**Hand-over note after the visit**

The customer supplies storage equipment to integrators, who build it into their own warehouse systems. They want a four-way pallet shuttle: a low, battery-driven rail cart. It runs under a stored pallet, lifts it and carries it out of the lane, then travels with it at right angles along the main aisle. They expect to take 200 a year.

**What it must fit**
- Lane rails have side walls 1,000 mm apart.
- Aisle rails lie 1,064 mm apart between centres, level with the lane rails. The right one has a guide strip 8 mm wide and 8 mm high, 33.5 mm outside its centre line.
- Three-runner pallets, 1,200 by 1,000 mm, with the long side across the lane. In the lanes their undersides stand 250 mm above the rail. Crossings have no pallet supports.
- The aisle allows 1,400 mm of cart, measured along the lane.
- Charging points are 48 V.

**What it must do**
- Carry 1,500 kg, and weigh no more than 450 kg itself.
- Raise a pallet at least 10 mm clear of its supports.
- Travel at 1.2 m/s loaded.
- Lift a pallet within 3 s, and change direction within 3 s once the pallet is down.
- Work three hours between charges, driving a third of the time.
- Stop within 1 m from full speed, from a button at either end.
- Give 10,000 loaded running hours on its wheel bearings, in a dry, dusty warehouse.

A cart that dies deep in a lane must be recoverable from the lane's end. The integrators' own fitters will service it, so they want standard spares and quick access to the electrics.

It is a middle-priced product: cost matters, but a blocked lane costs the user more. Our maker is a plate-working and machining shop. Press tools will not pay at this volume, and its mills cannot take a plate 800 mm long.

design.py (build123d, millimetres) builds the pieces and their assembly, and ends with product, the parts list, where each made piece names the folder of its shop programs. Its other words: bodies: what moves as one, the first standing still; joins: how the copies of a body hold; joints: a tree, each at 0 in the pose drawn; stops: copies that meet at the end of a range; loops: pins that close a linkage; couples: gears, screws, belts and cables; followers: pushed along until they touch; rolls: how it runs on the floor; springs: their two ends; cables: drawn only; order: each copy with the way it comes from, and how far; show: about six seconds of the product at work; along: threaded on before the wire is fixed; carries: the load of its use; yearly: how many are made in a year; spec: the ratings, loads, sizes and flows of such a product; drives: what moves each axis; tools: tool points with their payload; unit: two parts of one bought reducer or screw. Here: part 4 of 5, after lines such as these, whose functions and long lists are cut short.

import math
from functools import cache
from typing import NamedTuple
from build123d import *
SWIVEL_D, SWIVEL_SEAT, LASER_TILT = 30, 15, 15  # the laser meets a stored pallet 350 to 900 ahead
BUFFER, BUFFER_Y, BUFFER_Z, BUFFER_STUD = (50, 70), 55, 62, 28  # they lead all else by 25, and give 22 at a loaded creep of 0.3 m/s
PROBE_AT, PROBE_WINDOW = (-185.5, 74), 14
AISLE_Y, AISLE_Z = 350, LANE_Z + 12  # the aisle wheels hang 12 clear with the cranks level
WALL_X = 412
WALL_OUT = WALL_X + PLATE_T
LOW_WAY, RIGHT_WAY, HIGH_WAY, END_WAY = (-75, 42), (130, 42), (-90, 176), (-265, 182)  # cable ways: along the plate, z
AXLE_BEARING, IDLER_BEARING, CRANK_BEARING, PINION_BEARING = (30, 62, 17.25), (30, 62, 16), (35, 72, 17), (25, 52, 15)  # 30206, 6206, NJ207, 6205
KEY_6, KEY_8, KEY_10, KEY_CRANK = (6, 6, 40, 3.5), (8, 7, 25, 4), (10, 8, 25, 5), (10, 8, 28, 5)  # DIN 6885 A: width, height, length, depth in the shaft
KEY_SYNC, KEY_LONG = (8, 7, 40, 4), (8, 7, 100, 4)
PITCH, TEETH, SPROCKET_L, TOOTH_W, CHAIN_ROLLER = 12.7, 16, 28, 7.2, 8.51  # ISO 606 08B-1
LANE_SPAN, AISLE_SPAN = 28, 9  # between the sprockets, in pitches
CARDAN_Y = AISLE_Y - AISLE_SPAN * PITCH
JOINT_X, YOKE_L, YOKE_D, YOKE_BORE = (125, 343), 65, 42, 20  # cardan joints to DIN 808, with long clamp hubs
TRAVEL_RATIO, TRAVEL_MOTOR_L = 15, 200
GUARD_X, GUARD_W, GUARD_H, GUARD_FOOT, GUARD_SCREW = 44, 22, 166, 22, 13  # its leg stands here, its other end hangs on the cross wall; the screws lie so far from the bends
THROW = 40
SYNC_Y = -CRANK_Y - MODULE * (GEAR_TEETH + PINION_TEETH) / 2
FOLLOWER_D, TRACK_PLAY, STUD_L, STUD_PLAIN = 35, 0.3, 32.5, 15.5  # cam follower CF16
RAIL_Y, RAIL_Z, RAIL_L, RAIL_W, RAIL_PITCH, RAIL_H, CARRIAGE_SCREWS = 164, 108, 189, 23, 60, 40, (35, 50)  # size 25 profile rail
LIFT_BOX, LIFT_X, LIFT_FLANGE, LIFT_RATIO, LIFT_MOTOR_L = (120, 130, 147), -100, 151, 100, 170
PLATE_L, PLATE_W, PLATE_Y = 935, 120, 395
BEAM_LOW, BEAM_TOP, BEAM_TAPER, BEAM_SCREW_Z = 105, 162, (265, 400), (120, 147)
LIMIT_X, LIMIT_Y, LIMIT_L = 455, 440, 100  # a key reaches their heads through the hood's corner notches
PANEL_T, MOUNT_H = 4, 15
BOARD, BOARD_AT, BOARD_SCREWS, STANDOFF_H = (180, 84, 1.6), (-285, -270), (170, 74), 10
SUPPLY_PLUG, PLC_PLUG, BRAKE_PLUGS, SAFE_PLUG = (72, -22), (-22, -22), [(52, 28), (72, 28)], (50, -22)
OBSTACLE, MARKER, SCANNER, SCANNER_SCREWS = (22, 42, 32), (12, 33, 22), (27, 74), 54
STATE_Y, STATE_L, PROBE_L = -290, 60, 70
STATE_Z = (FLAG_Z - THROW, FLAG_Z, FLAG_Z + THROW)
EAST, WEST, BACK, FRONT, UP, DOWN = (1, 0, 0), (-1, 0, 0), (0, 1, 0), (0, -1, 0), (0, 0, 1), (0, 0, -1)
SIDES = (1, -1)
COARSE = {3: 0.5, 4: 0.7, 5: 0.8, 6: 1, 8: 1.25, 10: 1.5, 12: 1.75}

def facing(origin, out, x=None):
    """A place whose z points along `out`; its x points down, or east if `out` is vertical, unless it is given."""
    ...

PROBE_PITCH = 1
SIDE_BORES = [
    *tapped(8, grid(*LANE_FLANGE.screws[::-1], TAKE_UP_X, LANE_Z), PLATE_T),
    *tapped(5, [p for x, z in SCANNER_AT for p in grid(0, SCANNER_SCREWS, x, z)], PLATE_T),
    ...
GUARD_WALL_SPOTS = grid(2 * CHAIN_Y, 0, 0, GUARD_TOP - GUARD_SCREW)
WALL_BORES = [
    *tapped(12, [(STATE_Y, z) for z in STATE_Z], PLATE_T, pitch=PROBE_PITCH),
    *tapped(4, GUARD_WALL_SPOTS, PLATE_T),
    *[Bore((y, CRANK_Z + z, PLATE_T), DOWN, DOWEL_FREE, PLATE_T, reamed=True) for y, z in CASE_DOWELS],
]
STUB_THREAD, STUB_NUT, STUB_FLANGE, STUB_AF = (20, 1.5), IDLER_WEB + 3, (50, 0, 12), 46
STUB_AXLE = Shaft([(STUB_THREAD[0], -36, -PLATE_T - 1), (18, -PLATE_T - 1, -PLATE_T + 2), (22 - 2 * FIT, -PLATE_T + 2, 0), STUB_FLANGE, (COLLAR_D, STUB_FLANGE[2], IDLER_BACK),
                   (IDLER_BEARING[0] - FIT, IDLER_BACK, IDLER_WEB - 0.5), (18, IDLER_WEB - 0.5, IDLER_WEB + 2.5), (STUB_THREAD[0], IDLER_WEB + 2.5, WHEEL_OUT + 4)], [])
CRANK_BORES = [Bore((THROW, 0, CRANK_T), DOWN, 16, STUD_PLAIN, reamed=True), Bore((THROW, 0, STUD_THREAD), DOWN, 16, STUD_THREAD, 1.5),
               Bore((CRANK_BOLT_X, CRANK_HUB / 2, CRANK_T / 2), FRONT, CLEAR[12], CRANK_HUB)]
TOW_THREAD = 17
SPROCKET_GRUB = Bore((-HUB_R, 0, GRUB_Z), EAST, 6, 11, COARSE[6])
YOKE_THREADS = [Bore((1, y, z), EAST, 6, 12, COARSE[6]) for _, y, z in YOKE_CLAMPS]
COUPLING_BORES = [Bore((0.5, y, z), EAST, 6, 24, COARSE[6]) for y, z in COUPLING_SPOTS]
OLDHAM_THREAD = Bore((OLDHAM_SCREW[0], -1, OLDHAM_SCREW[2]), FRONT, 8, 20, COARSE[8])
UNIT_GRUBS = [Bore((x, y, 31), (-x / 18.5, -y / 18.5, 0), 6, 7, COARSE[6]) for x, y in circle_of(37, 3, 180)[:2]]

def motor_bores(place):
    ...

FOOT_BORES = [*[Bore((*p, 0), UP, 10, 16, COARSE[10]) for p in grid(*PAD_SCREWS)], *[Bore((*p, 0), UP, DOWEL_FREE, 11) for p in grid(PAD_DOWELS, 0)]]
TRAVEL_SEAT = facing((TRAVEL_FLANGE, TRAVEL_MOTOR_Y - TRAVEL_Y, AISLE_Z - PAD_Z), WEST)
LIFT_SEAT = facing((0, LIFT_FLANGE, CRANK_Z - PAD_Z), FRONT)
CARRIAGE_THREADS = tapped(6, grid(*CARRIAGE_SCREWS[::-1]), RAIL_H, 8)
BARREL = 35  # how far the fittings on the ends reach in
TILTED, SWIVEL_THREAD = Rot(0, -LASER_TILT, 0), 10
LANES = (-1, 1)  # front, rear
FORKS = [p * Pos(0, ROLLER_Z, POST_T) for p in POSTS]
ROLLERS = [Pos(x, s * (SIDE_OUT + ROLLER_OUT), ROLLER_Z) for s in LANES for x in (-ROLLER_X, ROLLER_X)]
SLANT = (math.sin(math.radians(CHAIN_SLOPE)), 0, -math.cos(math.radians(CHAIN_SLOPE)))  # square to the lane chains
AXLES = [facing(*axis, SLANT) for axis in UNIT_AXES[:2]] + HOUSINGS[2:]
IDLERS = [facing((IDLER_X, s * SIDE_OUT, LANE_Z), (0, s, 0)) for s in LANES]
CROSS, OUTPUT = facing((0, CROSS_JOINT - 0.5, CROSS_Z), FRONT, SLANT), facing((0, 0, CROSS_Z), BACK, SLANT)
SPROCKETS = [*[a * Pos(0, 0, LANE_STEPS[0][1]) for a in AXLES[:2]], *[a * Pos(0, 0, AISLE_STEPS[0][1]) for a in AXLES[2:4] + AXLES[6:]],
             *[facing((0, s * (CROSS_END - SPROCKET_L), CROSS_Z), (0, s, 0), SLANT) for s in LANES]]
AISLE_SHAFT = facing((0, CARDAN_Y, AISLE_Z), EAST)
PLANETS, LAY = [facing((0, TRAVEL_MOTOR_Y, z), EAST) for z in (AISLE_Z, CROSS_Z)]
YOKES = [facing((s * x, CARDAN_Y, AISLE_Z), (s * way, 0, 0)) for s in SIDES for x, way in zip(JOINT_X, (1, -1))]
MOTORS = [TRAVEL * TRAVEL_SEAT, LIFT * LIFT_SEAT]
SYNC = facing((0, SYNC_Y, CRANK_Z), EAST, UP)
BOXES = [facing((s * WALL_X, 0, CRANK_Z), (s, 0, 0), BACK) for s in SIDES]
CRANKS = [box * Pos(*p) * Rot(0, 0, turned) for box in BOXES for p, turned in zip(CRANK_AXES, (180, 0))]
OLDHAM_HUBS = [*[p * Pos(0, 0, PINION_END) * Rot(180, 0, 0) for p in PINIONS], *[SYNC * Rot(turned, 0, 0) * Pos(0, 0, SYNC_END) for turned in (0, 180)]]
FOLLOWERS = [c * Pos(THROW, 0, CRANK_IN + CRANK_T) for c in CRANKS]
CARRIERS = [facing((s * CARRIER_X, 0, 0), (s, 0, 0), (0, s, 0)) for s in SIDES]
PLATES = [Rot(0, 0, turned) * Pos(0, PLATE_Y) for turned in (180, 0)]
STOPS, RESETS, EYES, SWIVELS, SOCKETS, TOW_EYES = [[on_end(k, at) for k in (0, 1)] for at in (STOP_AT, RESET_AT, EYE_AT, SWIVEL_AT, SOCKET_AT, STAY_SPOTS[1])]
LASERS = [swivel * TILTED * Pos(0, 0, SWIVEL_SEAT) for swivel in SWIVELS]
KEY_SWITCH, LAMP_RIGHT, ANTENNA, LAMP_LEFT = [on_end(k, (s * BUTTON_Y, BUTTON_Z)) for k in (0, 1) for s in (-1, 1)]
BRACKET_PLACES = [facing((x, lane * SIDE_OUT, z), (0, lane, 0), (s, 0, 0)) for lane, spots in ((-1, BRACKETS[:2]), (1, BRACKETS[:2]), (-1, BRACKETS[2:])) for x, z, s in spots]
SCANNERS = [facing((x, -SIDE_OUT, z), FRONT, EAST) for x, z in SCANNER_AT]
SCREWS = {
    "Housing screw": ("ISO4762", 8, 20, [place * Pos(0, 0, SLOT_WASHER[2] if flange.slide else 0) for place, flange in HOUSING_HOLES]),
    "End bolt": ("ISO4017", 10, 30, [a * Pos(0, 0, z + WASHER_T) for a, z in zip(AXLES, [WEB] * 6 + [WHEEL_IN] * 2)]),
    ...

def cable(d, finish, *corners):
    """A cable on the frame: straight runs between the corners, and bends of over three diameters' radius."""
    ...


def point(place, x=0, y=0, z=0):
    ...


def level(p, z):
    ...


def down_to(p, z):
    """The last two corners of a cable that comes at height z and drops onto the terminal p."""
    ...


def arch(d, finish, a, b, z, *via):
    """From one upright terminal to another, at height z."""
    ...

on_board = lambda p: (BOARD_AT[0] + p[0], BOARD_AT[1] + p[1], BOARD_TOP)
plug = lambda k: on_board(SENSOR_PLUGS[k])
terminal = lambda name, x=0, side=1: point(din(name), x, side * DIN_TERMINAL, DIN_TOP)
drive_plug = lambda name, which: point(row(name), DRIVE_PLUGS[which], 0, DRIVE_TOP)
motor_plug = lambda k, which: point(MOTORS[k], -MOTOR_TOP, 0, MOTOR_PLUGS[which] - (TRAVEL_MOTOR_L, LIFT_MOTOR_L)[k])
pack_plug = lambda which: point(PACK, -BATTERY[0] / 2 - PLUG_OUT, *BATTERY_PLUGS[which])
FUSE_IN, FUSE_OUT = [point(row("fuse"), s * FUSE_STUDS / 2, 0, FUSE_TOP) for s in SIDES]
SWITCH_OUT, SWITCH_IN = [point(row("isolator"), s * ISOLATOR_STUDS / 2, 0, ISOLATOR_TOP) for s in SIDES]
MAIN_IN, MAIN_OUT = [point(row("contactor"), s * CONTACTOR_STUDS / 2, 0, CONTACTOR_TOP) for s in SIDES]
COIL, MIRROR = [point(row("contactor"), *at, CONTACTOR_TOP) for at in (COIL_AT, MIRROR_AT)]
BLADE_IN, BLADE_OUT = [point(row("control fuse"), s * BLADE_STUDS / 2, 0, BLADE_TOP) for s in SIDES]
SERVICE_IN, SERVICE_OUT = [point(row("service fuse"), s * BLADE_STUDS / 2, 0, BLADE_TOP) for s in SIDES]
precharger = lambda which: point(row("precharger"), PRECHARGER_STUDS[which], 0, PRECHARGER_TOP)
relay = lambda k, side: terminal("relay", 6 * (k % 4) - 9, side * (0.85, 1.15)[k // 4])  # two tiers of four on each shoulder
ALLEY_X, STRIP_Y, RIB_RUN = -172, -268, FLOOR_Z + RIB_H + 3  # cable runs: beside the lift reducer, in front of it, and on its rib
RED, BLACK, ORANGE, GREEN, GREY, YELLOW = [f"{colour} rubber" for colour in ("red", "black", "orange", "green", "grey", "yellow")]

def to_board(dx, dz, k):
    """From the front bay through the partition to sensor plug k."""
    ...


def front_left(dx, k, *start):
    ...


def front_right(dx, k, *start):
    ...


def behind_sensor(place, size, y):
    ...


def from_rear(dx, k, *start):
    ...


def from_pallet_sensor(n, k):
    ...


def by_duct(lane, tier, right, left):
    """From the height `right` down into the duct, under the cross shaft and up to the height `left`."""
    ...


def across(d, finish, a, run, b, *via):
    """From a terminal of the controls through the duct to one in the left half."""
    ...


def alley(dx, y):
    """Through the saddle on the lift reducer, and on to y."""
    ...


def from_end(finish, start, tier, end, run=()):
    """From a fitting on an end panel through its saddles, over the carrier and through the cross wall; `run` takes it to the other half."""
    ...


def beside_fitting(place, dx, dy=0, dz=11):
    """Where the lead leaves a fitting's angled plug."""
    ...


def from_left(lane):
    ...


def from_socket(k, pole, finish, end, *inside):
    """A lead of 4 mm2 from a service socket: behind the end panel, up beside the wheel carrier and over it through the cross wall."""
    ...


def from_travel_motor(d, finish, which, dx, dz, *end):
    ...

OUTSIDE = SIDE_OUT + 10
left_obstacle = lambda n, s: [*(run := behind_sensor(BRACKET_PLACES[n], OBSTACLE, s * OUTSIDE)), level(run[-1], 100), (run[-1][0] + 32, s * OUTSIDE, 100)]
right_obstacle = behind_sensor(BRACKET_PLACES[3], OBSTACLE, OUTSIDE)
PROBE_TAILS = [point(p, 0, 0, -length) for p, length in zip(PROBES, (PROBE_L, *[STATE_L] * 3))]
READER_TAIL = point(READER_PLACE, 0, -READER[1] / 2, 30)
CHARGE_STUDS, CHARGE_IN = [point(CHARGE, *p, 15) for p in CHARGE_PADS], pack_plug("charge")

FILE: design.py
# Rails:
#   48 V, 35 A, 95 A for seconds: battery (LiFePO4, 36 Ah, own protection board) > 70 A fuse > isolator > contactor > both servo drives, on 10 mm2.
#   The PLC never runs both motors at once. The precharger fills the drives' capacitors through its resistor before it closes the contactor.
#   48 V, 6 A: isolator > 10 A fuse beside it > breaker > converter.
#   48 V, 20 A: charge contacts > the battery's own charge fuse and relay, which the PLC closes only on the charger.
#   48 V, 25 A: service socket at either end > 30 A fuse > the main fuse's output. A current-limited service supply there charges the pack through its
#   main terminals, past the PLC's relay, and wakes its protection board. With the pack flat or tripped it feeds controls, brakes and drives by itself:
#   from the hand remote the pallet is set down, the wheels are changed, and the shuttle creeps out or is towed with its brake open.
#   24 V, 6 A: converter > PLC, input module, radio, safety relay, interface board (2 A: 16 sensors and both brakes); the CAN lead feeds the drives' logic.
#   Safe 24 V, 2 A: one delayed contact of the safety relay > precharger > contactor coil; the other > the board's two switches > both motor brakes.
#   Each also feeds one torque-off channel of both drives.
# Travel motor (30 A, 90 A peak) and lift motor (20 A, 60 A peak): power and encoder leads from their own drives, which hang on the PLC's CAN bus.
# Switching sensors: each on a plug of the interface board, then by one lead to the input module.
# On the PLC: lamps, both pallet lasers (4 to 20 mA) and the code reader (CAN).
# Stop, category 1: either button or the key opens both channels of the safety relay. Its instant contacts tell the PLC and the drives, which brake
# into the battery within 1.2 s; after 1.5 s the delayed ones take the torque off, drop the contactor and set the brakes.
# Only a reset button starts it again, and only while the contactor's mirror contact shows that it has opened.
# Turned on from stop to off, the key shuts the converter down by its remote input, and nothing drains the pack.
CABLES = [
    cable(7, RED, pack_plug("plus"), (-190, *pack_plug("plus")[1:]), *down_to(FUSE_IN, pack_plug("plus")[2])),
    arch(7, RED, FUSE_OUT, SWITCH_IN, 118),
    arch(7, RED, SWITCH_OUT, MAIN_IN, 135, (-205, 75)),
    arch(7, RED, MAIN_OUT, drive_plug("travel drive", "plus"), 172),
    arch(7, RED, drive_plug("travel drive", "plus"), drive_plug("lift drive", "plus"), 180),
    cable(7, BLACK, pack_plug("minus"), (-190, *pack_plug("minus")[1:]), *down_to(drive_plug("travel drive", "minus"), pack_plug("minus")[2])),
    arch(7, BLACK, drive_plug("travel drive", "minus"), drive_plug("lift drive", "minus"), 180),
    *[cable(5, finish, stud, level(stud, 60 + 8 * k), (-130, stud[1], 60 + 8 * k), (LOW_WAY[0] + dx, stud[1], LOW_WAY[1] + 3), (LOW_WAY[0] + dx, 130, LOW_WAY[1] + 3),
            (LOW_WAY[0] + dx, 90, CHARGE_IN[2]), (LOW_WAY[0] + dx, CHARGE_IN[1] + dx, CHARGE_IN[2]), (CHARGE_IN[0], CHARGE_IN[1] + dx, CHARGE_IN[2])) for k, (finish, stud, dx) in enumerate(zip((RED, BLACK), CHARGE_STUDS, (-3, 3)))],
    arch(4, RED, SWITCH_OUT, BLADE_IN, 108),
    arch(5, RED, SERVICE_OUT, FUSE_OUT, 95),
    *[from_socket(0, pole, finish, end, (WALL_X - 50, END_WAY[0] + 3 * pole, 200), *by_duct(0.7 + 0.43 * pole, 3, 200, z), (ALLEY_X + 22 + 3 * pole, SYNC_Y - 50, z), (ALLEY_X + 22 + 3 * pole, y, z))
      for pole, finish, end, y, z in ((1, RED, SERVICE_IN, 20, 193), (-1, BLACK, drive_plug("travel drive", "minus"), -100, 187))],
    *[from_socket(1, pole, finish, end, (-325 - 3 * pole, END_WAY[0] + 3 * pole, END_WAY[1] + 7), (-325 - 3 * pole, y, END_WAY[1] + 7))
      for pole, finish, end, y in ((1, RED, SERVICE_IN, SERVICE_IN[1]), (-1, BLACK, drive_plug("lift drive", "minus"), -150))],
    across(4, RED, terminal("breaker", -8), by_duct(2, 1, 128, 160), BLADE_OUT, *alley(-5, BLADE_OUT[1] + 12)),
    *[arch(4, finish, precharger(which), stud, 124) for finish, which, stud in ((RED, "in", MAIN_IN), (RED, "out", MAIN_OUT), (YELLOW, "coil", COIL))],
    cable(4, BLACK, pack_plug("minus"), (20, *pack_plug("minus")[1:]), (20, -215, pack_plug("minus")[2]), *down_to(terminal("breaker", 8), pack_plug("minus")[2])),

    cable(4, GREEN, pack_plug("signal"), (12, *pack_plug("signal")[1:]), level((12, pack_plug("signal")[1] - 30), 192), (12, -205, 192), *down_to(terminal("plc", -40), 192)),
    arch(4, RED, terminal("breaker", 0, -1), terminal("converter", -8, -1), 125),
    *[arch(4, RED, terminal("converter", x, -1), end, 125 + 5 * k) for k, (x, end) in enumerate(((-2, relay(4, -1)), (7, terminal("plc", -40, -1)), (14, terminal("radio", 0, -1))))],
    arch(4, YELLOW, relay(7, -1), terminal("plc", -20, -1), 118),
    arch(4, YELLOW, relay(5, 1), terminal("converter", -12), 120, (160, -215)),
    arch(4, GREEN, terminal("plc", 40), terminal("radio", 8), 125),
    arch(4, GREEN, terminal("plc", 30, -1), terminal("module", 0, -1), 120),
    across(8, GREY, terminal("module"), by_duct(-1.6, 0, 192, 110), on_board(PLC_PLUG)),
    across(5, RED, terminal("converter"), by_duct(-0.3, 0, 134, 100), on_board(SUPPLY_PLUG)),
    across(4, YELLOW, relay(0, 1), by_duct(0.7, 0, 140, 120), on_board(SAFE_PLUG)),
    across(4, YELLOW, relay(1, 1), by_duct(1, 1, 145, 160), precharger("command"), *alley(-10, precharger("command")[1])),
    across(4, YELLOW, relay(2, 1), by_duct(0, 1, 150, 160), MIRROR, *alley(-15, MIRROR[1])),
    across(4, YELLOW, relay(3, 1), by_duct(-1, 1, 155, 166), drive_plug("lift drive", "torque off"), *alley(-12, -140)),
    across(4, GREEN, terminal("plc", -25), by_duct(-2, 1, 160, 171), drive_plug("lift drive", "bus"), *alley(-17, -150)),
    *[arch(4, finish, drive_plug("lift drive", which), drive_plug("travel drive", which), 163) for finish, which in ((GREEN, "bus"), (YELLOW, "torque off"))],
    cable(4, GREEN, READER_TAIL, (80, *READER_TAIL[1:]), (105, -210, READER_TAIL[2]), (105, -210, 150), (200, -205, 150), *down_to(terminal("plc", 30), 150)),
    from_travel_motor(10, ORANGE, "power", 0, 5, *down_to(drive_plug("travel drive", "motor"), HIGH_WAY[1] + 5)),
    from_travel_motor(6, GREEN, "encoder", 8, -1, *down_to(drive_plug("travel drive", "encoder"), HIGH_WAY[1] - 1)),
    from_travel_motor(4, YELLOW, "brake", -8, -2, (ALLEY_X + 8, 100, HIGH_WAY[1] - 2), (ALLEY_X + 8, -200, HIGH_WAY[1] - 2), *down_to(on_board(BRAKE_PLUGS[0]), HIGH_WAY[1] - 2)),
    arch(8, ORANGE, motor_plug(1, "power"), drive_plug("lift drive", "motor"), 194),
    arch(6, GREEN, motor_plug(1, "encoder"), drive_plug("lift drive", "encoder"), 187),
    arch(4, YELLOW, motor_plug(1, "brake"), on_board(BRAKE_PLUGS[1]), 199),
    front_left(-5, 0, point(SCANNERS[0], 0, -SCANNER[1] / 2, 28)),
    front_left(0, 1, *left_obstacle(0, -1)),
    front_left(5, 2, *behind_sensor(BRACKET_PLACES[4], MARKER, -OUTSIDE - 7)),
    cable(4, GREY, PROBE_TAILS[0], (PROBE_AT[0], -400, PROBE_AT[1]), (PROBE_AT[0], -400, LOW_WAY[1]), (LOW_WAY[0], -400, LOW_WAY[1]), *to_board(0, 0, 3)),
    front_right(-5, 4, *behind_sensor(BRACKET_PLACES[5], MARKER, -OUTSIDE - 7)),
    front_right(0, 5, point(SCANNERS[1], 0, -SCANNER[1] / 2, 28)),
    front_right(5, 6, *behind_sensor(BRACKET_PLACES[1], OBSTACLE, -OUTSIDE)),
    from_rear(-3, 7, *left_obstacle(2, 1), level(left_obstacle(2, 1)[-1], LOW_WAY[1] - 6)),
    from_rear(3, 8, *right_obstacle, level(right_obstacle[-1], LOW_WAY[1] - 6), (RIGHT_WAY[0], OUTSIDE, LOW_WAY[1] - 6), (RIGHT_WAY[0], PLATE_Y, LOW_WAY[1] - 6)),
    from_pallet_sensor(0, 9),
    from_pallet_sensor(1, 10),
    cable(4, GREY, PROBE_TAILS[1], (PROBE_TAILS[1][0] + 14, STATE_Y, STATE_Z[0]), (PROBE_TAILS[1][0] + 14, STATE_Y, 95), *down_to(plug(11), 95)),
    *[cable(4, GREY, tail, (tail[0] + 20, *tail[1:]), *down_to(plug(12 + k), tail[2])) for k, tail in enumerate(PROBE_TAILS[2:])],
    from_end(GREY, [beside_fitting(EYES[0], 3, dy, 0) for dy in (-9, -28)], 1, plug(14), by_duct(1.7, 0, END_WAY[1], 126)),
    from_end(GREY, [beside_fitting(EYES[1], 3, dy, 0) for dy in (-9, -28)], 1, plug(15)),
    from_end(YELLOW, [beside_fitting(STOPS[0], -4, 5, 19)], 1, relay(3, -1)),
    from_end(YELLOW, [beside_fitting(STOPS[1], -4, 5, 19)], 1, relay(0, -1), from_left(-2)),
    from_end(YELLOW, [beside_fitting(RESETS[0], 3)], 0, relay(2, -1)),
    from_end(YELLOW, [beside_fitting(RESETS[1], 3)], 0, relay(1, -1), from_left(-1)),
    from_end(YELLOW, [beside_fitting(KEY_SWITCH, -4)], 0, relay(6, -1)),
    from_end(BLACK, [beside_fitting(ANTENNA, -4)], 0, terminal("radio", -6), from_left(0)),
    from_end(GREY, [beside_fitting(LAMP_RIGHT, 10)], 1, terminal("plc", 20)),
    from_end(GREY, [beside_fitting(LAMP_LEFT, 10)], 1, terminal("plc", -10), from_left(2)),
    from_end(GREY, [point(LASERS[0], -9, 0, -30)], 0, terminal("plc", 10)),
    from_end(GREY, [point(LASERS[1], -9, 0, -30)], 0, terminal("plc", 0), from_left(1)),
]


# ---------------------------------------------------------------- product

def n(name, *numbers):
    return [f"{name}-{k}" for k in numbers]


def lot(name, k, size):
    """The k-th lot of so many copies."""
    return n(name, *range((k - 1) * size + 1, k * size + 1))


def made(name, material, finish, **more):
    return {name: {"folder": name.lower().replace(" ", "_"), "material": material, "finish": finish, **more}}


def bought(title, material, finish, grams=None, **more):
    return {"bought": title, "material": material, "finish": finish, **({"grams": grams} if grams else {}), **more}


def female(bores):
    return [{"male": False, "d": b.d, "pitch": b.pitch, "from": b.at, "to": tuple(Vector(b.at) + Vector(b.along) * b.depth)} for b in bores if b.pitch]


def thread(male, d, pitch, z0, z1):
    return [{"male": male, "d": d, "pitch": pitch, "from": (0, 0, z0), "to": (0, 0, z1)}]


def bearing_pair(job, kind, sizes, *grams):
    title = f"{kind}, {sizes[0]} x {sizes[1]} x {sizes[2]}"
    return {f"{job} bearing {ring}": bought(title, "bearing steel 100Cr6", "bright steel", mass) for ring, mass in zip(("outer", "inner"), grams)}


def key_of(key):
    return bought(f"parallel key DIN6885 A {key[0]} x {key[1]} x {key[2]}, steel C45", "steel C45", "steel")


S235, S355, DC01, DX51, C45, CRMO, CASE_STEEL, ALU = ("mild steel S235", "structural steel S355", "steel DC01", "galvanised steel DX51D", "steel C45", "alloy steel 42CrMo4",
                                                      "case-hardening steel 16MnCr5", "aluminium 6061-T6")
BLUE, ZINC, BLACKENED = "#2f55eb paint", "zinc steel", "blackened steel"
TRAVEL_GEARBOX, LIFT_GEARBOX = (f"two-output planetary and spiral-bevel gearbox {TRAVEL_RATIO}:1, 180 N m, sealed",
                                f"right-angle planetary gearbox {LIFT_RATIO}:1, hollow shaft 25, 300 N m, sealed")
TRAVEL_SERVO, LIFT_SERVO = [f"servo motor 48 V {watts} W, 3000 rpm, 80 flange, with 5 N m spring brake and 17-bit multi-turn absolute encoder" for watts in (1200, 750)]
CARDAN, MUFF, GUIDE = "telescopic cardan shaft DIN 808, 42 x 20, needle joints, keyed clamp hubs", "two-piece clamp coupling 52 x 70, bore 25, keyed", f"profile rail and carriage 25, extra long (SHS25LR), {RAIL_L} long, 36.8 kN, pitching 848 N m"
CAM_ROLLER, SIDE_ROLLER, BEARING_UNIT = "needle cam follower CF16, 35 x 18, sealed", "polyurethane guide roller 55 x 20 on two sealed bearings, bore 10", "oval flanged bearing unit 205, shaft 25"
STOP_BUTTON, CHARGER = "emergency stop button for a 22 mm hole, red mushroom, two NC contacts, 24 V 3 A", "charging contact block, 2 poles, 60 V 30 A"
SERVICE_SOCKET = "keyed panel socket 22 mm, two touch-proof poles, 60 V 30 A, with screw cap"
OLDHAM, WIRING_DUCT = "steel Oldham coupling 70 x 116, keyed clamp hubs, bore 25, 120 N m, 240 peak", "wiring duct 40 x 40 with clip-on cover, 140 long"

PIECES = {
    **made("Floor", S235, ZINC), **made("Drive pad", S235, ZINC), **made("Drive shim", DC01, "steel"), **made("Floor rib", S235, ZINC),
    **made("Front partition", S235, ZINC), **made("Rear partition", S235, ZINC),
    **made("Cross wall", S235, ZINC, threads=female(WALL_BORES)), **made("Side plate", S235, ZINC, threads=female(SIDE_BORES)),
    **made("Corner post", S235, ZINC), **made("Buffer stay", S235, ZINC), **made("Hoist lug", S235, ZINC), **made("End panel", DC01, BLUE), **made("Roller fork", S355, ZINC),
    **made("Front skirt", DC01, BLUE), **made("Rear skirt", DC01, BLUE), **made("End skirt", DC01, BLUE), **made("Corner cap", S235, BLUE), **made("Deck ledge", S235, BLUE),
    **made("Left cover", DC01, BLUE), **made("Right cover", DC01, BLUE), **made("Middle cover", DC01, BLUE),
    **made("Axle housing", C45, ZINC), **made("Lane housing", C45, ZINC), **made("Counter housing", C45, ZINC),
    **made("Axle spacer", C45, "steel"), **made("Idler spacer", C45, "steel"), **made("End washer", CRMO, ZINC),
    **made("Lane axle", CRMO, "steel"), **made("Aisle axle", CRMO, "steel"), **made("Free axle", CRMO, "steel"), **made("Countershaft", CRMO, "steel"),
    **made("Stub axle", CRMO, ZINC, threads=thread(True, *STUB_THREAD, *STUB_AXLE.steps[0][1:]) + thread(True, *STUB_THREAD, *STUB_AXLE.steps[-1][1:])),
    **made("Drive core", C45, ZINC), **made("Guide core", C45, ZINC), **made("Idler core", C45, ZINC), **made("Guide ring", C45, BLACKENED),
    # The tyre is hot-cast NDI polyurethane of 93 Shore A, cured onto its blasted and primed core and then cut true.
    **made("Tyre", "rubber PU", "#1e1b1b rubber"),
    **made("Cross shaft", C45, "steel"), **made("Sync shaft", CRMO, "steel"),
    **made("Gear case", ALU, "aluminium"), **made("Gear lid", ALU, "aluminium"),
    **made("Pinion", CASE_STEEL, "steel"), **made("Crank gear", CASE_STEEL, "steel"), **made("Crank shaft", CRMO, "steel"), **made("Crank", CRMO, BLACKENED, threads=female(CRANK_BORES)),
    **made("Wheel carrier", C45, BLACKENED), **made("Guide plate", S355, BLACKENED),
    **made("Column seat", ALU, "aluminium"), **made("Column", C45, "chrome"), **made("Bar post", C45, ZINC), **made("Inner beam", S355, ZINC), **made("Outer beam", S355, ZINC),
    **made("Lifting bar", S355, ZINC), **made("Lifting cap", DC01, BLUE), **made("Return spring", "spring steel", "steel"),
    **made("Sensor bracket", DC01, ZINC), **made("Battery tray", DX51, ZINC), **made("Battery strap", DX51, ZINC), **made("Chain guard", DX51, ZINC),
    **made("Drive panel", S235, ZINC), **made("Control panel", S235, ZINC),
    **made("Interface board", "FR4", "green plastic"),
    **{job: {"bought": f"{kind} M{m}x{length}", "finish": BLACKENED if kind in ("ISO4762", "ISO4026") else ZINC} for job, (kind, m, length, _) in SCREWS.items()},
    **bearing_pair("Axle", "taper roller bearing 30206", AXLE_BEARING, 76, 154), **bearing_pair("Idler", "ball bearing 6206-2RS", IDLER_BEARING, 140, 60),
    **bearing_pair("Crank", "cylindrical roller bearing NJ207", CRANK_BEARING, 225, 85), **bearing_pair("Pinion", "ball bearing 6205-2RS", PINION_BEARING, 91, 39),
    "Axle seal": bought("Nilos ring 30206 AV", "steel", ZINC), "Support ring": bought("support washer DIN 988 S 30 x 42 x 2.5", "spring steel", "steel"),
    "Crank seal": bought("V-ring seal V-35S, NBR", "rubber", "black rubber"),
    **{name: key_of(key) for name, key in (("Wheel key", KEY_8), ("Sprocket key", KEY_8), ("Coupling key", KEY_8), ("Yoke key", KEY_6), ("Gear key", KEY_10), ("Crank key", KEY_CRANK),
                                           ("Hub key", KEY_SYNC), ("Long key", KEY_LONG))},
    "Idler washer": {"bought": "ISO7089 M20"}, "Idler nut": {"bought": "ISO4035 M20x1.5"}, "Stub nut": {"bought": "ISO10511 M20x1.5"}, "Switch nut": {"bought": "ISO4035 M12x1"},
    "Roller nut": {"bought": "ISO4035 M10"}, "Unit nut": {"bought": "ISO7040 M14"}, "Spring seat": {"bought": "ISO7089 M8"},
    "Crank nut": {"bought": "ISO7040 M12"}, "Case dowel": {"bought": "ISO2338 8x30"}, "Lid dowel": {"bought": "ISO2338 8x20"}, "Pad dowel": {"bought": "ISO2338 8x20"}, "Flag pin": {"bought": "ISO2338 8x30"},
    "Diamond pin": bought("diamond locating pin 8 x 30, hardened, head g6", "tool steel O1", "ground steel"),
    "Slot washer": bought("hardened washer ISO 7089 8.4 x 16 x 1.6, 300 HV", "steel C45", BLACKENED),
    "Carriage washer": bought("thick washer DIN 7349 6.4 x 17 x 3", "steel", ZINC),
    "Tow eye": bought("eye bolt DIN580 M10, 230 kg, steel C15E, zinc-plated", "steel C15E", ZINC, threads=thread(True, 10, COARSE[10], 0, -TOW_THREAD)),
    "Cap pin": bought("spring pin ISO 8752 3 x 10", "spring steel", ZINC),
    "Limit bolt": bought(f"shoulder screw 8 x {LIMIT_L}, M6, ISO 7379, 12.9", "alloy steel 12.9", BLACKENED, threads=thread(True, 6, 1, 0, -11)),
    "Column bush": bought("wrapped composite bush 25 x 28 x 40", "mild steel strip with sintered bronze and PTFE lining", "tin-plated steel", 37),
    "Guide roller": bought(SIDE_ROLLER, "polyurethane", "#2b2620 plastic", 110), "Roller sleeve": bought(SIDE_ROLLER, "steel", "bright steel"),
    "Sprocket": bought(f"sprocket 08B-1, {TEETH} teeth, bore 25, keyway 8", C45, "steel", threads=female([SPROCKET_GRUB])),
    "Lane chain": bought(f"roller chain 08B-1, simplex, {2 * LANE_SPAN + TEETH} pitches", "steel", "grey steel", 640),
    "Aisle chain": bought(f"roller chain 08B-1, simplex, {2 * AISLE_SPAN + TEETH} pitches", "steel", "grey steel", 300),
    "Travel reducer": bought(TRAVEL_GEARBOX, "cast iron", "grey paint", 12000, threads=female(FOOT_BORES + motor_bores(TRAVEL_SEAT))),
    **{name: bought(TRAVEL_GEARBOX, "steel", "steel") for name in ("Cross output", "Aisle output", "Planet output", "Lay shaft", "Travel input")},
    "Lift reducer": bought(LIFT_GEARBOX, "cast iron", "grey paint", 14000, threads=female(FOOT_BORES + motor_bores(LIFT_SEAT))),
    "Lift output": bought(LIFT_GEARBOX, "steel", "steel"), "Lift input": bought(LIFT_GEARBOX, "steel", "steel"),
    "Travel motor": bought(TRAVEL_SERVO, "aluminium", "black paint", 3400), "Travel rotor": bought(TRAVEL_SERVO, "steel", "steel", 1300),
    "Lift motor": bought(LIFT_SERVO, "aluminium", "black paint", 2700), "Lift rotor": bought(LIFT_SERVO, "steel", "steel", 1000),
    "Flange unit": bought(BEARING_UNIT, "cast iron", "green paint", 530), "Flange unit ring": bought(BEARING_UNIT, "bearing steel 100Cr6", "bright steel", threads=female(UNIT_GRUBS)),
    "Cardan yoke": bought(CARDAN, "steel", BLACKENED, threads=female(YOKE_THREADS)), "Cardan cross": bought(CARDAN, "steel", "steel"),
    "Cardan tube": bought(CARDAN, "steel", BLACKENED), "Cardan slider": bought(CARDAN, "steel", "steel"),
    "Coupling body": bought(MUFF, "steel", BLACKENED, threads=female([b._replace(depth=14) for b in COUPLING_BORES])), "Coupling cap": bought(MUFF, "steel", BLACKENED),
    "Oldham hub": bought(OLDHAM, "steel", BLACKENED, threads=female([OLDHAM_THREAD])), "Oldham disc": bought(OLDHAM, "ductile cast iron", "grey steel"),
    "Follower stud": bought(CAM_ROLLER, "bearing steel 100Cr6", BLACKENED, threads=thread(True, 16, 1.5, -STUD_PLAIN, -STUD_L)), "Follower roller": bought(CAM_ROLLER, "bearing steel 100Cr6", "bright steel"),
    "Rail": bought(GUIDE, "bearing steel", "ground steel", 600), "Carriage": bought(GUIDE, "bearing steel", "ground steel", 670, threads=female(CARRIAGE_THREADS)),
    "Obstacle sensor": bought("laser distance sensor with switching output, 24 V 1 W, 4 m", "ABS", "#2a0d14 plastic", 45),
    "Marker sensor": bought("photoelectric sensor 24 V 0.7 W", "PBT", "#2a0d14 plastic", 14),
    "Scanner": bought("six-beam infrared area sensor 24 V 2 W", "ABS", "#221f20 plastic", 150),
    "Rail sensor": bought("photoelectric sensor M12 x 1 with background suppression, 24 V, range 10 to 100 mm", "brass", "nickel", 35, threads=thread(True, 12, PROBE_PITCH, 0, -PROBE_L)),
    "Proximity switch": bought("proximity switch M12 x 1, 24 V, range 4 mm", "brass", "nickel", 30, threads=thread(True, 12, PROBE_PITCH, 0, -STATE_L)),
    "Code reader": bought("Data Matrix position reader 24 V 4 W, CAN, 0.2 mm at a range of 70 to 130 mm", "ABS", "dark grey plastic", 180),
    "End sensor": bought("laser distance sensor M18 x 1 with switching output, 24 V 1 W", "PBT", "black plastic", 25, threads=thread(True, 18, 1, 0, -BARREL)),
    "Pallet laser": bought("laser distance sensor M18 x 1, 24 V 1 W, 2 m, output 4 to 20 mA", "PBT", "black plastic", 25, threads=thread(True, 18, 1, 0, -BARREL)),
    "Swivel mount": bought("ball swivel mount M30 x 1.5 for M18 sensors", "PA6", "black plastic",
                           threads=thread(True, SWIVEL_D, 1.5, 0, -SWIVEL_THREAD) + [{"male": False, "d": 18, "pitch": 1, "from": point(TILTED, 0, 0, SWIVEL_SEAT), "to": (0, 0, 0)}]),
    "Swivel nut": bought("lock nut M30 x 1.5", "PA6", "black plastic", threads=thread(False, SWIVEL_D, 1.5, 0, 5)),
    "Sensor nut": bought("lock nut M18 x 1", "brass", "nickel", threads=thread(False, 18, 1, 0, 4)),
    "Panel nut": bought("fixing nut M22 x 1.5", "PA6", "grey plastic", threads=thread(False, 22, 1.5, 0, 6)),
    "Stop body": bought(STOP_BUTTON, "PA6", "yellow plastic", 14, threads=thread(True, 22, 1.5, 0, -13)),
    "Stop head": bought(STOP_BUTTON, "PA6", "red plastic", 18), "Stop contacts": bought(STOP_BUTTON, "PA6", "grey plastic", 28),
    "Key switch": bought("key switch 22 mm, 24 V, three positions: run, stop, off", "zinc", "chrome", 60, threads=thread(True, 22, 1.5, 0, -BARREL)),
    "Service socket": bought(SERVICE_SOCKET, "PA6", "black plastic", 30, threads=thread(True, 22, 1.5, 0, -BARREL) + thread(True, 24, 1.5, 3, 14)),
    "Socket cap": bought(SERVICE_SOCKET, "PA6", "black plastic", threads=thread(False, 24, 1.5, 4, 14)),
    "Reset button": bought("push button 22 mm, 24 V, one NO contact", "PA6", "blue plastic", 25, threads=thread(True, 22, 1.5, 0, -BARREL)),
    "Status lamp": bought("signal lamp 22 mm with LED, 24 V 0.5 W", "PC", "green plastic", 20, threads=thread(True, 22, 1.5, 0, -BARREL)),
    "Antenna": bought("Wi-Fi puck antenna 2.4 and 5.8 GHz", "ABS", "black plastic", 45, threads=thread(True, 22, 1.5, 0, -BARREL)),
    "Buffer": bought(f"rubber buffer {BUFFER[0]} x {BUFFER[1]}, 70 Shore A, with stud M10 x {BUFFER_STUD}", "steel and rubber", "black rubber", 220, threads=thread(True, 10, COARSE[10], 0, -BUFFER_STUD)),
    "Wiring duct": bought(WIRING_DUCT, "PVC", "grey plastic"), "Duct cover": bought(WIRING_DUCT, "PVC", "grey plastic"),
    "Foam strip": bought("self-adhesive EPDM foam strip 30 x 6, 200 long", "foam", "black rubber", 5), "Wire saddle": bought("self-adhesive wire saddle 22 x 32", "PA6", "white plastic"),
    "Rubber mount": bought("rubber mount 15 x 15 M4, stud 6 mm, tapped hole 5 deep", "steel and rubber", "black rubber", 8, threads=thread(True, 4, 0.7, 0, -6) + thread(False, 4, 0.7, MOUNT_H, MOUNT_H - 5)),
    "Standoff": bought("brass standoff M3, 10 high, with a stud of 6", "brass", "brass", 2.2, threads=thread(True, 3, 0.5, 0, -6) + thread(False, 3, 0.5, STANDOFF_H, STANDOFF_H - 6)),
    "Plate grommet": bought("rubber grommet 32 x 26 x 10", "rubber", "black rubber"), "Partition grommet": bought("rubber grommet 32 x 26 x 8", "rubber", "black rubber"),
    "Battery": bought("LiFePO4 battery pack 48 V 36 Ah, 150 A peak, with common-port protection board, thermistors and a fused, switched second charge port, steel case", "steel", "dark grey paint", 22000),
    "Servo drive": bought("servo drive 48 V, 35 A, 100 A peak, CAN, two-channel safe torque off", "aluminium", "black paint", 750),
    "Contactor": bought("DC contactor 48 V 150 A with mirror contact, coil 24 V 3 W", "PA6", "white plastic", 350),
    "Precharger": bought("precharge unit 48 V, 47 ohm 25 W, fused, with a 24 V coil output", "aluminium", "gold paint", 110),
    "Control fuse": bought("blade fuse 58 V 10 A in its holder", "PA6", "black plastic", 20),
    "Service fuse": bought("blade fuse 58 V 30 A in its holder", "PA6", "black plastic", 20),
    "Main fuse": bought("bolt-down fuse 58 V 70 A in its holder", "PA6", "black plastic", 90),
    "Isolator": bought("battery isolator switch 48 V 200 A", "PA6", "red plastic", 280),
    "DIN rail": bought("top-hat rail EN 60715 35 x 7.5, 290 long", "steel", ZINC),
    "Breaker": bought("DC circuit breaker 2 poles 6 A, rail clip", "PA6", "white plastic", 240),
    "Converter": bought("DC/DC converter 48 V to 24 V 150 W, remote on/off, rail clip", "aluminium", "grey paint", 500),
    "Safety relay": bought("safety relay 24 V, two channels, monitored reset, two instant and two delayed contacts, rail clip", "PA6", "yellow plastic", 190),
    "PLC": bought("PLC 24 V 10 W with CAN, Ethernet and two analogue inputs, rail clip", "PC", "dark grey plastic", 450),
    "Input module": bought("I/O module 24 V, 16 inputs, 2 outputs, rail clip", "PC", "dark grey plastic", 200),
    "Radio client": bought("Wi-Fi client 24 V 5 W, rail clip", "aluminium", "grey paint", 300),
    "Charge block": bought(CHARGER, "PA6", "black plastic"), "Charge contact": bought(CHARGER, "copper", "copper"),
}

LANE_NAMES, END_NAMES = ("front", "rear"), ("right", "left")
AXLE_NAMES = n("Lane axle", 1, 2) + n("Aisle axle", 1, 2) + n("Free axle", 1, 2) + n("Countershaft", 1, 2)
CORE_NAMES = ["Drive core-1", "Drive core-2", "Guide core-1", "Drive core-3", "Guide core-2", "Drive core-4", "Idler core-1", "Idler core-2"]
HOUSING_NAMES = n("Lane housing", 1, 2) + lot("Axle housing", 1, 4) + n("Counter housing", 1, 2)
SPROCKET_ON, RING_ON, WASHERS_ON = {1: 1, 2: 2, 3: 3, 4: 4, 7: 5, 8: 6}, {3: 1, 5: 2}, {1: 1, 2: 2, 7: 3, 8: 4}  # by axle unit
DIN_NAMES = ["Breaker-1", "Converter-1", "Safety relay-1", "PLC-1", "Input module-1", "Radio client-1"]
sprocket_set = lambda k: n("Sprocket", k) + n("Sprocket key", k) + n("Sprocket grub", k)
yoke_set = lambda k: n("Cardan yoke", k) + n("Yoke key", k) + lot("Yoke screw", k, 2)
slot_washers = lambda k: lot("Slot washer", WASHERS_ON[k], 4) if k in WASHERS_ON else []
housing_set = lambda k: [HOUSING_NAMES[k - 1], *lot("Axle bearing outer", k, 2), *lot("Housing screw", k, 4), *slot_washers(k)]
rings = lambda job, k: n(f"{job} bearing outer", k) + n(f"{job} bearing inner", k)


def axle_set(k):
    """All that turns with the axle of unit k."""
    parts = [AXLE_NAMES[k - 1], *lot("Axle bearing inner", k, 2), *lot("Axle seal", k, 2), *n("Axle spacer", k), *n("Support ring", k), *n("End washer", k), *n("End bolt", k)]
    parts += [CORE_NAMES[k - 1], *n("Tyre", k), *n("Wheel key", k)] if k <= 6 else yoke_set(2 * k - 12)
    parts += sprocket_set(SPROCKET_ON[k]) if k in SPROCKET_ON else []
    return parts + (n("Guide ring", RING_ON[k]) + lot("Ring screw", RING_ON[k], 6) if k in RING_ON else [])


CARDAN_SWING = math.ceil(math.degrees(math.atan(THROW / (JOINT_X[1] - JOINT_X[0]))))
BODIES, JOINTS = {"frame": ["Floor-1"]}, []


def joint(name, kind, on, body, copies, at, axis, **more):
    BODIES[body] = copies
    JOINTS.append({"name": name, "type": kind, "on": on, "moves": body, "at": tuple(at.position) if isinstance(at, Location) else at, "axis": axis, **more})


joint("lane travel", "hinge", "frame", "front lane wheel", axle_set(1), AXLES[0], BACK)
joint("rear lane wheel", "hinge", "frame", "rear lane wheel", axle_set(2), AXLES[1], BACK)
joint("cross shaft", "hinge", "frame", "cross shaft", ["Cross shaft-1", "Cross output-1", "Flange unit ring-1", *n("Unit grub", 1, 2), "Coupling body-1", "Coupling cap-1", *n("Coupling key", 1, 2),
                                                       *lot("Coupling screw", 1, 4), *sprocket_set(7), *sprocket_set(8)], CROSS, BACK)
joint("lay shaft", "hinge", "frame", "lay shaft", ["Lay shaft-1"], LAY, EAST)
joint("planet output", "hinge", "frame", "planet output", ["Planet output-1"], PLANETS, EAST)
joint("travel rotor", "hinge", "frame", "travel rotor", ["Travel rotor-1", "Travel input-1"], MOTORS[0], EAST)
joint("aisle shaft", "hinge", "frame", "aisle shaft", ["Aisle output-1", *yoke_set(1), *yoke_set(3)], AISLE_SHAFT, EAST)
joint("sync shaft", "hinge", "frame", "sync shaft", ["Sync shaft-1", "Long key-1", "Lift output-1", *n("Pinion", 1, 2), *n("Oldham disc", 1, 2),
                                                     *[copy for piece in ("Pinion bearing inner", "Oldham hub", "Hub key", "Hub screw") for copy in lot(piece, 1, 4)]], SYNC, EAST)
joint("lift rotor", "hinge", "frame", "lift rotor", ["Lift rotor-1", "Lift input-1"], MOTORS[1], BACK)
CRANK_JOINTS = ["right front crank", "lift", "left front crank", "left rear crank"]
CRANK_BODIES = [f"{end} {lane} crank" for end in END_NAMES for lane in LANE_NAMES]
for k, (name, body) in enumerate(zip(CRANK_JOINTS, CRANK_BODIES), 1):
    parts = [copy for piece in ("Crank shaft", "Crank gear", "Crank", "Crank bolt", "Crank nut", "Crank seal", "Follower stud", "Gear key", "Crank key") for copy in n(piece, k)] + lot("Crank bearing inner", k, 2)
    joint(name, "hinge", "frame", body, parts, CRANKS[k - 1], EAST, range=(-90, 90))
    joint(f"{body} roller", "hinge", body, f"{body} roller", n("Follower roller", k), FOLLOWERS[k - 1], EAST)
for k, (end, s) in enumerate(zip(END_NAMES, SIDES), 1):
    carrier, inner, outer = f"{end} carrier", YOKES[2 * k - 2], YOKES[2 * k - 1]
    parts = n("Wheel carrier", k) + n("Aisle chain", k) + lot("Carriage", k, 2) + lot("Carriage screw", k, 8) + lot("Carriage washer", k, 8) + ["Flag pin-1"] * (k == 2)
    parts += [c for unit in (2, 4, 6) for c in housing_set(unit + k)]
    joint(f"{end} wheel change", "slide", "frame", carrier, parts, (s * WALL_OUT, 0, RAIL_Z), UP, range=(-THROW, THROW))
    joint(f"{end} aisle travel", "hinge", carrier, f"{end} aisle wheel", axle_set(2 + k), AXLES[1 + k], EAST)
    joint(f"{end} free wheel", "hinge", carrier, f"{end} free wheel", axle_set(4 + k), AXLES[3 + k], EAST)
    joint(f"{end} countershaft", "hinge", carrier, f"{end} countershaft", axle_set(6 + k), AXLES[5 + k], EAST)
    joint(f"{end} inner cross", "hinge", "aisle shaft", f"{end} inner cross", n("Cardan cross", 2 * k - 1), inner, BACK, range=(-CARDAN_SWING, CARDAN_SWING))
    joint(f"{end} cardan tube", "hinge", f"{end} inner cross", f"{end} cardan tube", n("Cardan tube", k), inner, UP, range=(-CARDAN_SWING, CARDAN_SWING))
    joint(f"{end} cardan slider", "slide", f"{end} cardan tube", f"{end} cardan slider", n("Cardan slider", k), (s * sum(JOINT_X) / 2, CARDAN_Y, AISLE_Z), (s, 0, 0), range=(0, 4))
    joint(f"{end} outer cross", "hinge", f"{end} cardan slider", f"{end} outer cross", n("Cardan cross", 2 * k), outer, UP, range=(-CARDAN_SWING, CARDAN_SWING))
    joint(f"{end} stop button", "slide", "frame", f"{end} stop button", n("Stop head", k), STOPS[k - 1], (-s, 0, 0), range=(0, 5))
for k, (lane, s) in enumerate(zip(LANE_NAMES, LANES), 1):
    joint(f"{lane} idler", "hinge", "frame", f"{lane} idler", n("Idler core", k) + n("Tyre", 6 + k) + lot("Idler bearing outer", k, 2), IDLERS[k - 1], BACK)
    parts = [copy for piece, count in (("Inner beam", 1), ("Outer beam", 1), ("Lifting bar", 1), ("Lifting cap", 1), ("Column", 2), ("Bar post", 2), ("Plate screw", 4), ("Limit bolt", 2),
                                      ("Beam screw", 6), ("Cap pin", 6)) for copy in lot(piece, k, count)]
    joint(f"{lane} pallet lift", "slide", "frame", f"{lane} plate", parts, (0, s * PLATE_Y, BEAM_LOW), UP, range=(0, THROW))
for k, place in enumerate(ROLLERS, 1):
    joint(f"guide roller {k}", "hinge", "frame", f"guide roller {k}", n("Guide roller", k), place, UP)

# Frame: fillet welds on tabs and slots. Hood: butt welds, dressed; its ledges are stitch welded from below.
JOINS = [
    *[[copy, "Floor-1", "weld"] for copy in ["Front partition-1", "Rear partition-1", *n("Drive pad", 1, 2), *n("Cross wall", 1, 2), *n("Side plate", 1, 2)]],
    *[[wall, other, "weld"] for wall in n("Cross wall", 1, 2) for other in ["Front partition-1", "Rear partition-1", *n("Side plate", 1, 2)]],
    *[[rib, other, "weld"] for rib in n("Floor rib", 1, 2) for other in ("Floor-1", "Drive pad-2", "Rear partition-1")],
    *[[f"Corner post-{k}", f"Side plate-{(k + 1) // 2}", "weld"] for k in range(1, 5)],
    *[[f"Buffer stay-{k}", f"Cross wall-{k}", "weld"] for k in (1, 2)],
    *[[lug, f"Cross wall-{k}", "weld"] for k in (1, 2) for lug in lot("Hoist lug", k, 2)],
    *[[end, side, "weld"] for end in n("End skirt", 1, 2) for side in ("Front skirt-1", "Rear skirt-1")],
    *[[f"Corner cap-{k}", skirt, "weld"] for k, skirt in enumerate(["Rear skirt-1"] * 2 + ["Front skirt-1"] * 2, 1)],
    *[[f"Corner cap-{k}", f"End skirt-{end}", "weld"] for k, end in enumerate((1, 2, 2, 1), 1)],
    ["Deck ledge-1", "Rear skirt-1", "weld"], ["Deck ledge-2", "Front skirt-1", "weld"],
    *[[f"Tyre-{k}", core, "overmould"] for k, core in enumerate(CORE_NAMES, 1)],
    *[[ring, seat, "press"] for piece, seats in (("Axle bearing outer", HOUSING_NAMES), ("Axle bearing inner", AXLE_NAMES), ("Idler bearing outer", n("Idler core", 1, 2)))
      for k, seat in enumerate(seats, 1) for ring in lot(piece, k, 2)],
    *[[ring, f"{piece}-{k}", "press"] for job, piece, count in (("Crank", "Crank shaft", 4), ("Pinion", "Pinion", 2)) for k in range(1, count + 1) for ring in lot(f"{job} bearing inner", k, 2)],
    *[[f"{a}-{k}", f"{b}-{k}", "press"] for a, b in (("Crank gear", "Crank shaft"), ("Crank seal", "Crank shaft"), ("Column bush", "Column seat")) for k in range(1, 5)],
    *[[pin, f"{piece}-{k}", "press"] for name, piece, each in (("Case dowel", "Gear case", 1), ("Diamond pin", "Gear case", 1), ("Lid dowel", "Gear case", 2), ("Pad dowel", "Drive pad", 2), ("Cap pin", "Lifting bar", 6))
      for k in (1, 2) for pin in lot(name, k, each)],
    ["Flag pin-1", "Wheel carrier-2", "press"],
    *[["Coupling body-1", end, "clamp"] for end in ("Cross shaft-1", "Cross output-1")],
    *[[f"Oldham hub-{k}", end, "clamp"] for k, end in enumerate(n("Pinion", 1, 2) + n("Sync shaft", 1, 1), 1)],
    *[[f"Cardan yoke-{k}", end, "clamp"] for k, end in enumerate(("Aisle output-1", "Countershaft-1", "Aisle output-1", "Countershaft-2"), 1)],
    *[[f"Crank-{k}", f"Crank shaft-{k}", "clamp"] for k in range(1, 5)],
    *[[device, "DIN rail-1", "clamp"] for device in DIN_NAMES],
    *[[f"Foam strip-{k}", f"Battery strap-{k}", "glue"] for k in (1, 2)],
    *[[f"Wire saddle-{k}", base, "glue"] for k, base in enumerate(n("End panel", 1, 1, 2, 2) + n("Lift reducer", 1), 1)],
]


def put(copies, way=UP, travel=60):
    return {"put": [copies] if isinstance(copies, str) else copies, "from": tuple(way), "travel": travel}


def along(copies, *moves):
    return {"put": [copies] if isinstance(copies, str) else copies, "path": [tuple(m) for m in moves]}


def group(name, *steps):
    return {"group": name, "steps": list(steps)}


def z_of(place):
    return place.z_axis.direction


def drive_in(job, k=1, size=None):
    """The steps that put in a lot of screws which point the same way."""
    _, _, length, places = SCREWS[job]
    size = size or len(places)
    return put(lot(job, k, size), z_of(places[(k - 1) * size]), length + 3)


def key_in(name, k, frame):
    return put(n(name, k), frame.x_axis.direction, 10)


def sprocket_steps(k, way):
    return [key_in("Sprocket key", k, SPROCKETS[k - 1]), put(n("Sprocket", k), way, 80), drive_in("Sprocket grub", k, 1)]


def wheel_steps(k):
    out = z_of(AXLES[k - 1])
    steps = [group(f"wheel {k}", put(CORE_NAMES[k - 1]), {"put": n("Tyre", k), "in_place": "poured"}), put(f"@wheel {k}", out, 70), put(n("End washer", k), out, 20), drive_in("End bolt", k, 1)]
    return steps + ([put(n("Guide ring", RING_ON[k]), out), drive_in("Ring screw", RING_ON[k], 6)] if k in RING_ON else [])


def unit_steps(k):
    """Cups are pressed into the housing and cones onto the axle, so that no force goes through the rollers.
    Before that, the unit's own bearings are gauged in its housing on a slip mandrel, and its spacer is ground to that measure. The cones are packed with grease."""
    out, inner, outer = z_of(AXLES[k - 1]), 2 * k - 1, 2 * k
    axle = group(f"axle {k}", put(AXLE_NAMES[k - 1]), put(n("Axle seal", inner), out, 100), put(n("Axle bearing inner", inner), out, 100), put(n("Axle spacer", k), out, 80))
    steps = [put(HOUSING_NAMES[k - 1]), put(n("Axle bearing outer", inner), -out, 30), put(n("Axle bearing outer", outer), out, 30), axle, put(f"@axle {k}", -out, 100),
             put(n("Axle bearing inner", outer), out), put(n("Axle seal", outer), out), put(n("Support ring", k), out)]
    steps += sprocket_steps(SPROCKET_ON[k], -out) if k in SPROCKET_ON else []
    steps += [key_in("Wheel key", k, AXLES[k - 1])] if k <= 6 else [key_in("Yoke key", 2 * k - 12, AXLES[k - 1]), put(n("End washer", k), out, 20), drive_in("End bolt", k, 1)]
    return [group(f"unit {k}", *steps), put(f"@unit {k}", out, 140), *[put(slot_washers(k), out, 10)] * (k in WASHERS_ON), drive_in("Housing screw", k, 4)]


def hub_steps(k):
    return [key_in("Hub key", k, OLDHAM_HUBS[k - 1]), put(n("Oldham hub", k), z_of(OLDHAM_HUBS[k - 1])), drive_in("Hub screw", k, 1)]


def gearbox_steps(k):
    """Each shaft gets its bearings first; their outer rings then slide into case and lid. The gears go in with their timing holes outward.
    Teeth and roller bearings are packed with grease before the lid goes on."""
    out, pair = z_of(BOXES[k - 1]), (2 * k - 1, 2 * k)
    bearings = lambda job, j: [put(rings(job, 2 * j), out, 100), put(rings(job, 2 * j - 1), -out, 120)]
    steps = [put(n("Gear case", k)), put(n("Case dowel", k) + n("Diamond pin", k), out, 25), put(lot("Lid dowel", k, 2), -out, 15)]
    for j in pair:
        steps += [group(f"gear {j}", put(n("Crank shaft", j)), key_in("Gear key", j, CRANKS[j - 1]), put(n("Crank gear", j), out, 120), *bearings("Crank", j))]
    steps += [group(f"pinion {k}", put(n("Pinion", k)), *bearings("Pinion", k))]
    steps += [group(f"train {k}", put(f"@gear {pair[0]}"), put(f"@pinion {k}", FRONT, 20)), put(f"@train {k}", -out, 120), put(f"@gear {pair[1]}", -out, 120)]
    steps += [put(n("Gear lid", k), -out, 130), drive_in("Lid screw", k, 6), *hub_steps(k)]
    guides = [put(n("Guide plate", k)), put(lot("Rail", k, 2), out), drive_in("Rail screw", k, 6)]
    steps = [group(f"gearbox {k}", *steps), along(f"@gearbox {k}", -out * 65, (0, 0, 220)), group(f"guides {k}", *guides), along(f"@guides {k}", out * 55, (0, 0, 220)), drive_in("Case screw", k, 4)]
    for j in pair:
        steps += [put(n("Crank seal", j), out, 55), key_in("Crank key", j, CRANKS[j - 1]), along(n("Crank", j), out * 36, (0, 0, 150)), drive_in("Crank bolt", j, 1), along(n("Crank nut", j), (0, 0, -20), out * 35, (0, 0, 150))]
    return steps


def carrier_steps(k):
    """The carrier comes down its rails; then the followers are screwed in through its tracks."""
    out = z_of(CARRIERS[k - 1])
    build = [put(n("Wheel carrier", k)), put(lot("Carriage", k, 2), -out), put(lot("Carriage washer", k, 8), out, 10), drive_in("Carriage screw", k, 8), *[put("Flag pin-1", -out, 25)] * (k == 2)]
    return [group(f"carrier {k}", *build), put(f"@carrier {k}", UP, 200), *[put(n("Follower stud", j) + n("Follower roller", j), out, 56) for j in (2 * k - 1, 2 * k)],
            *[step for unit in (2, 4, 6) for step in unit_steps(unit + k)], {"put": n("Aisle chain", k), "in_place": "wound"}, drive_in("Yoke screw", 2 * k, 2), *wheel_steps(2 + k), *wheel_steps(4 + k)]


def idler_steps(k):
    out = z_of(IDLERS[k - 1])
    build = [put(n("Idler core", k)), {"put": n("Tyre", 6 + k), "in_place": "poured"}, put(rings("Idler", 2 * k - 1), -out, 30), put(n("Idler spacer", k), out, 40), put(rings("Idler", 2 * k), out, 40)]
    return [group(f"idler {k}", *build), put(f"@idler {k}", out), put(n("Idler washer", k), out, 20), put(n("Idler nut", k), out, 20)]


def beam_steps(k):
    out, steps = z_of(PLATES[k - 1] * facing((0, 0, 0), BACK)), []
    for j in (2 * k - 1, 2 * k):
        steps += [group(f"seat {j}", put(n("Column seat", j)), put(n("Column bush", j))), put(f"@seat {j}", UP, 160), drive_in("Seat screw", j, 2)]
    return steps, [group(f"beam {k}", put(n("Inner beam", k)), put(lot("Column", k, 2) + lot("Bar post", k, 2), out, 30), put(n("Outer beam", k), out, 30), drive_in("Beam screw", k, 6)), put(f"@beam {k}", UP, 200)]


def plate_steps(k):
    pins = [put(lot("Cap pin", 2 * k - 1 + j, 3), z_of(PLATES[k - 1] * facing((0, 0, 0), (0, s, 0))), 15) for j, s in enumerate(SIDES)]
    bolts = [step for j in (2 * k - 1, 2 * k) for step in (group(f"limit {j}", put(n("Limit bolt", j)), put(n("Return spring", j), UP, 120), put(n("Spring seat", j), UP, 30)),
                                                      put(f"@limit {j}", DOWN, 220))]
    return [group(f"plate {k}", put(n("Lifting bar", k)), put(n("Lifting cap", k)), *pins), put(f"@plate {k}"), drive_in("Plate screw", k, 4), *bolts]


def bracket_steps(k):
    sensor, job, j = ("Obstacle sensor", "Obstacle screw", k) if k <= 4 else ("Marker sensor", "Marker screw", k - 4)
    place = BRACKET_PLACES[k - 1]
    return [group(f"sensor {k}", put(n("Sensor bracket", k)), put(n(sensor, j), place.x_axis.direction), drive_in(job, j, 2)), put(f"@sensor {k}", z_of(place)), drive_in("Bracket screw", k, 2)]


def fitting_steps(copies, nut, place):
    return [put(copies, z_of(place)), put(nut, -z_of(place), 45)]


def panel_steps(k):
    out, pair = z_of(STOPS[k - 1]), ["Key switch-1", "Status lamp-1"] if k == 1 else ["Antenna-1", "Status lamp-2"]
    build = [put(n("End panel", k)), *fitting_steps(n("Stop body", k) + n("Stop head", k), n("Panel nut", k), STOPS[k - 1]), put(n("Stop contacts", k), -out),
             *fitting_steps(n("End sensor", k), n("Sensor nut", k), EYES[k - 1]), *fitting_steps(pair + n("Reset button", k), n("Panel nut", 2 + k, 4 + k, 6 + k), STOPS[k - 1]),
             *fitting_steps(n("Service socket", k), n("Panel nut", 8 + k), SOCKETS[k - 1]), put(n("Socket cap", k), out, 15),
             *fitting_steps(n("Swivel mount", k), n("Swivel nut", k), STOPS[k - 1]), put(n("Pallet laser", k), z_of(LASERS[k - 1])), put(lot("Wire saddle", k, 2), -out)]
    return [group(f"panel {k}", *build), put(f"@panel {k}", out, 80), put(n("Tow eye", k), out, 20), put(lot("Buffer", k, 2), out, 32)]


def each(function, *numbers):
    return [step for k in numbers for step in function(k)]


KEYWARD = Vector(SLANT)
ORDER = [
    put("Floor-1"), put(n("Drive pad", 1, 2)), put(["Front partition-1", "Rear partition-1"]), put(n("Floor rib", 1, 2)),
    put("Cross wall-1", EAST), put("Cross wall-2", WEST), put("Side plate-1", FRONT), put("Side plate-2", BACK),
    put(n("Corner post", 1, 2), FRONT), put(n("Corner post", 3, 4), BACK), put(["Buffer stay-1", *n("Hoist lug", 1, 2)], EAST), put(["Buffer stay-2", *n("Hoist lug", 3, 4)], WEST),
    put(n("Plate grommet", 1, 2), FRONT, 20), put(n("Plate grommet", 3, 4), BACK, 20), put("Plate grommet-5", EAST, 20), put("Plate grommet-6", WEST, 20), put(lot("Partition grommet", 1, 3), BACK, 20),
    *each(gearbox_steps, 1, 2), *each(unit_steps, 1, 2),
    *[step for k, way in ((1, FRONT), (2, BACK)) for step in (put(n("Stub axle", k), way), along(n("Stub nut", k), Vector(way) * -28, (0, 0, 170)))],
    *beam_steps(1)[0], *beam_steps(2)[0],
    put(lot("Pad dowel", 1, 4), UP, 20), put(n("Drive shim", 1, 2), UP, 200),
    put(["Charge block-1", *n("Charge contact", 1, 2)], UP, 200), drive_in("Charge screw"),
    put(["Code reader-1", "Wiring duct-1"], UP, 200), drive_in("Reader screw"), drive_in("Duct screw"), put("Duct cover-1", UP, 200),
    put(n("Marker sensor", 3, 4)), drive_in("Marker screw", 2, 4),
    group("lift drive", put(["Lift reducer-1", "Lift output-1", "Lift input-1"]), put(["Lift motor-1", "Lift rotor-1"], BACK), drive_in("Motor screw", 2, 4),
          group("sync", put("Sync shaft-1"), put("Long key-1", UP, 10)), put("@sync", EAST, 300), *each(hub_steps, 3, 4)),
    along("Oldham disc-1", (-15, 0, 0), (0, 0, 150)), along("Oldham disc-2", (15, 0, 0), (0, 0, 150)), put("@lift drive", UP, 200), drive_in("Reducer screw", 2, 4),
    put("Battery tray-1", UP, 200),
    group("travel drive", put(["Travel reducer-1", "Cross output-1", "Aisle output-1", "Planet output-1", "Lay shaft-1", "Travel input-1"]), put(["Travel motor-1", "Travel rotor-1"], EAST), drive_in("Motor screw", 1, 4),
          *[step for k, way in ((1, EAST), (2, WEST)) for step in (put(n("Yoke key", 2 * k - 1), DOWN, 10), put(lot("Cardan yoke", k, 2) + lot("Cardan cross", k, 2) + n("Cardan tube", k) + n("Cardan slider", k), way),
                                                                   drive_in("Yoke screw", 2 * k - 1, 2))],
          *sprocket_steps(8, BACK), put("Coupling key-1", KEYWARD, 10), put("Coupling body-1", KEYWARD, 30),
          group("cross", put("Cross shaft-1"), put(["Flange unit-1", "Flange unit ring-1"], FRONT, 100), drive_in("Unit grub", 1, 1), drive_in("Unit grub", 2, 1),
                *sprocket_steps(7, FRONT), put("Coupling key-2", KEYWARD, 10)),
          put("@cross", FRONT), put("Coupling cap-1", -KEYWARD, 30), drive_in("Coupling screw")),
    put("@travel drive", UP, 200), drive_in("Reducer screw", 1, 4), drive_in("Unit bolt"), put(n("Unit nut", 1, 2), FRONT, 20),
    {"put": n("Lane chain", 1, 2), "in_place": "wound"},  # each chain is laid on open and closed with its connecting link
    # Each lane housing is then slid along its slots until its chain sags by 3 to 5, and its screws are tightened.
    put(n("Chain guard", 1, 2), UP, 200), drive_in("Guard screw", 1, 2),
    *[along(n("Guard screw", 3 + k), (10, 0, 0), (0, -math.copysign(GUARD_W, y), 0), (0, 0, 100)) for k, (y, _) in enumerate(GUARD_WALL_SPOTS)], put("Wire saddle-5", WEST, 10),
    put(n("Proximity switch", 1, 2, 3), WEST, 80), put(n("Switch nut", 2, 3, 4), WEST, 60),
    *each(carrier_steps, 1, 2), *beam_steps(1)[1], *beam_steps(2)[1],
    *[step for k in range(1, 5) for step in (put(n("Roller fork", k), z_of(FORKS[k - 1])), drive_in("Fork screw", k, 2), put(n("Guide roller", k) + n("Roller sleeve", k), z_of(FORKS[k - 1])), drive_in("Roller pin", k, 1))],
    put(lot("Roller nut", 1, 4), DOWN, 10),
    *each(bracket_steps, *range(1, 7)), put(n("Scanner", 1, 2), FRONT), drive_in("Scanner screw"), put("Rail sensor-1", FRONT, 80), put("Switch nut-1", FRONT, 70),
    put(lot("Rubber mount", 1, 8) + lot("Standoff", 1, 6), UP, 20), put("Interface board-1", UP, 60), drive_in("Board screw"),
    group("drives", put("Drive panel-1"), put([*n("Servo drive", 1, 2), "Precharger-1", "Contactor-1", "Main fuse-1", "Control fuse-1", "Service fuse-1", "Isolator-1"]), drive_in("Device screw")), put("@drives", UP, 200),
    group("controls", put("Control panel-1"), put("DIN rail-1"), drive_in("DIN screw"), *[put(device, EAST, 300) for device in DIN_NAMES]), put("@controls", UP, 200), drive_in("Panel screw"),
    put("Battery-1", UP, 200), *[step for k in (1, 2) for step in (group(f"strap {k}", put(n("Battery strap", k)), put(n("Foam strip", k), DOWN)), put(f"@strap {k}", UP, 200))], drive_in("Strap screw"),
    *each(panel_steps, 1, 2),
    group("hood", put("Front skirt-1"), put("End skirt-1", EAST), put("End skirt-2", WEST), put("Rear skirt-1", BACK), put(lot("Corner cap", 1, 4)), put(n("Deck ledge", 1, 2), DOWN)),
    put("@hood", UP, 220), drive_in("Hood screw"),
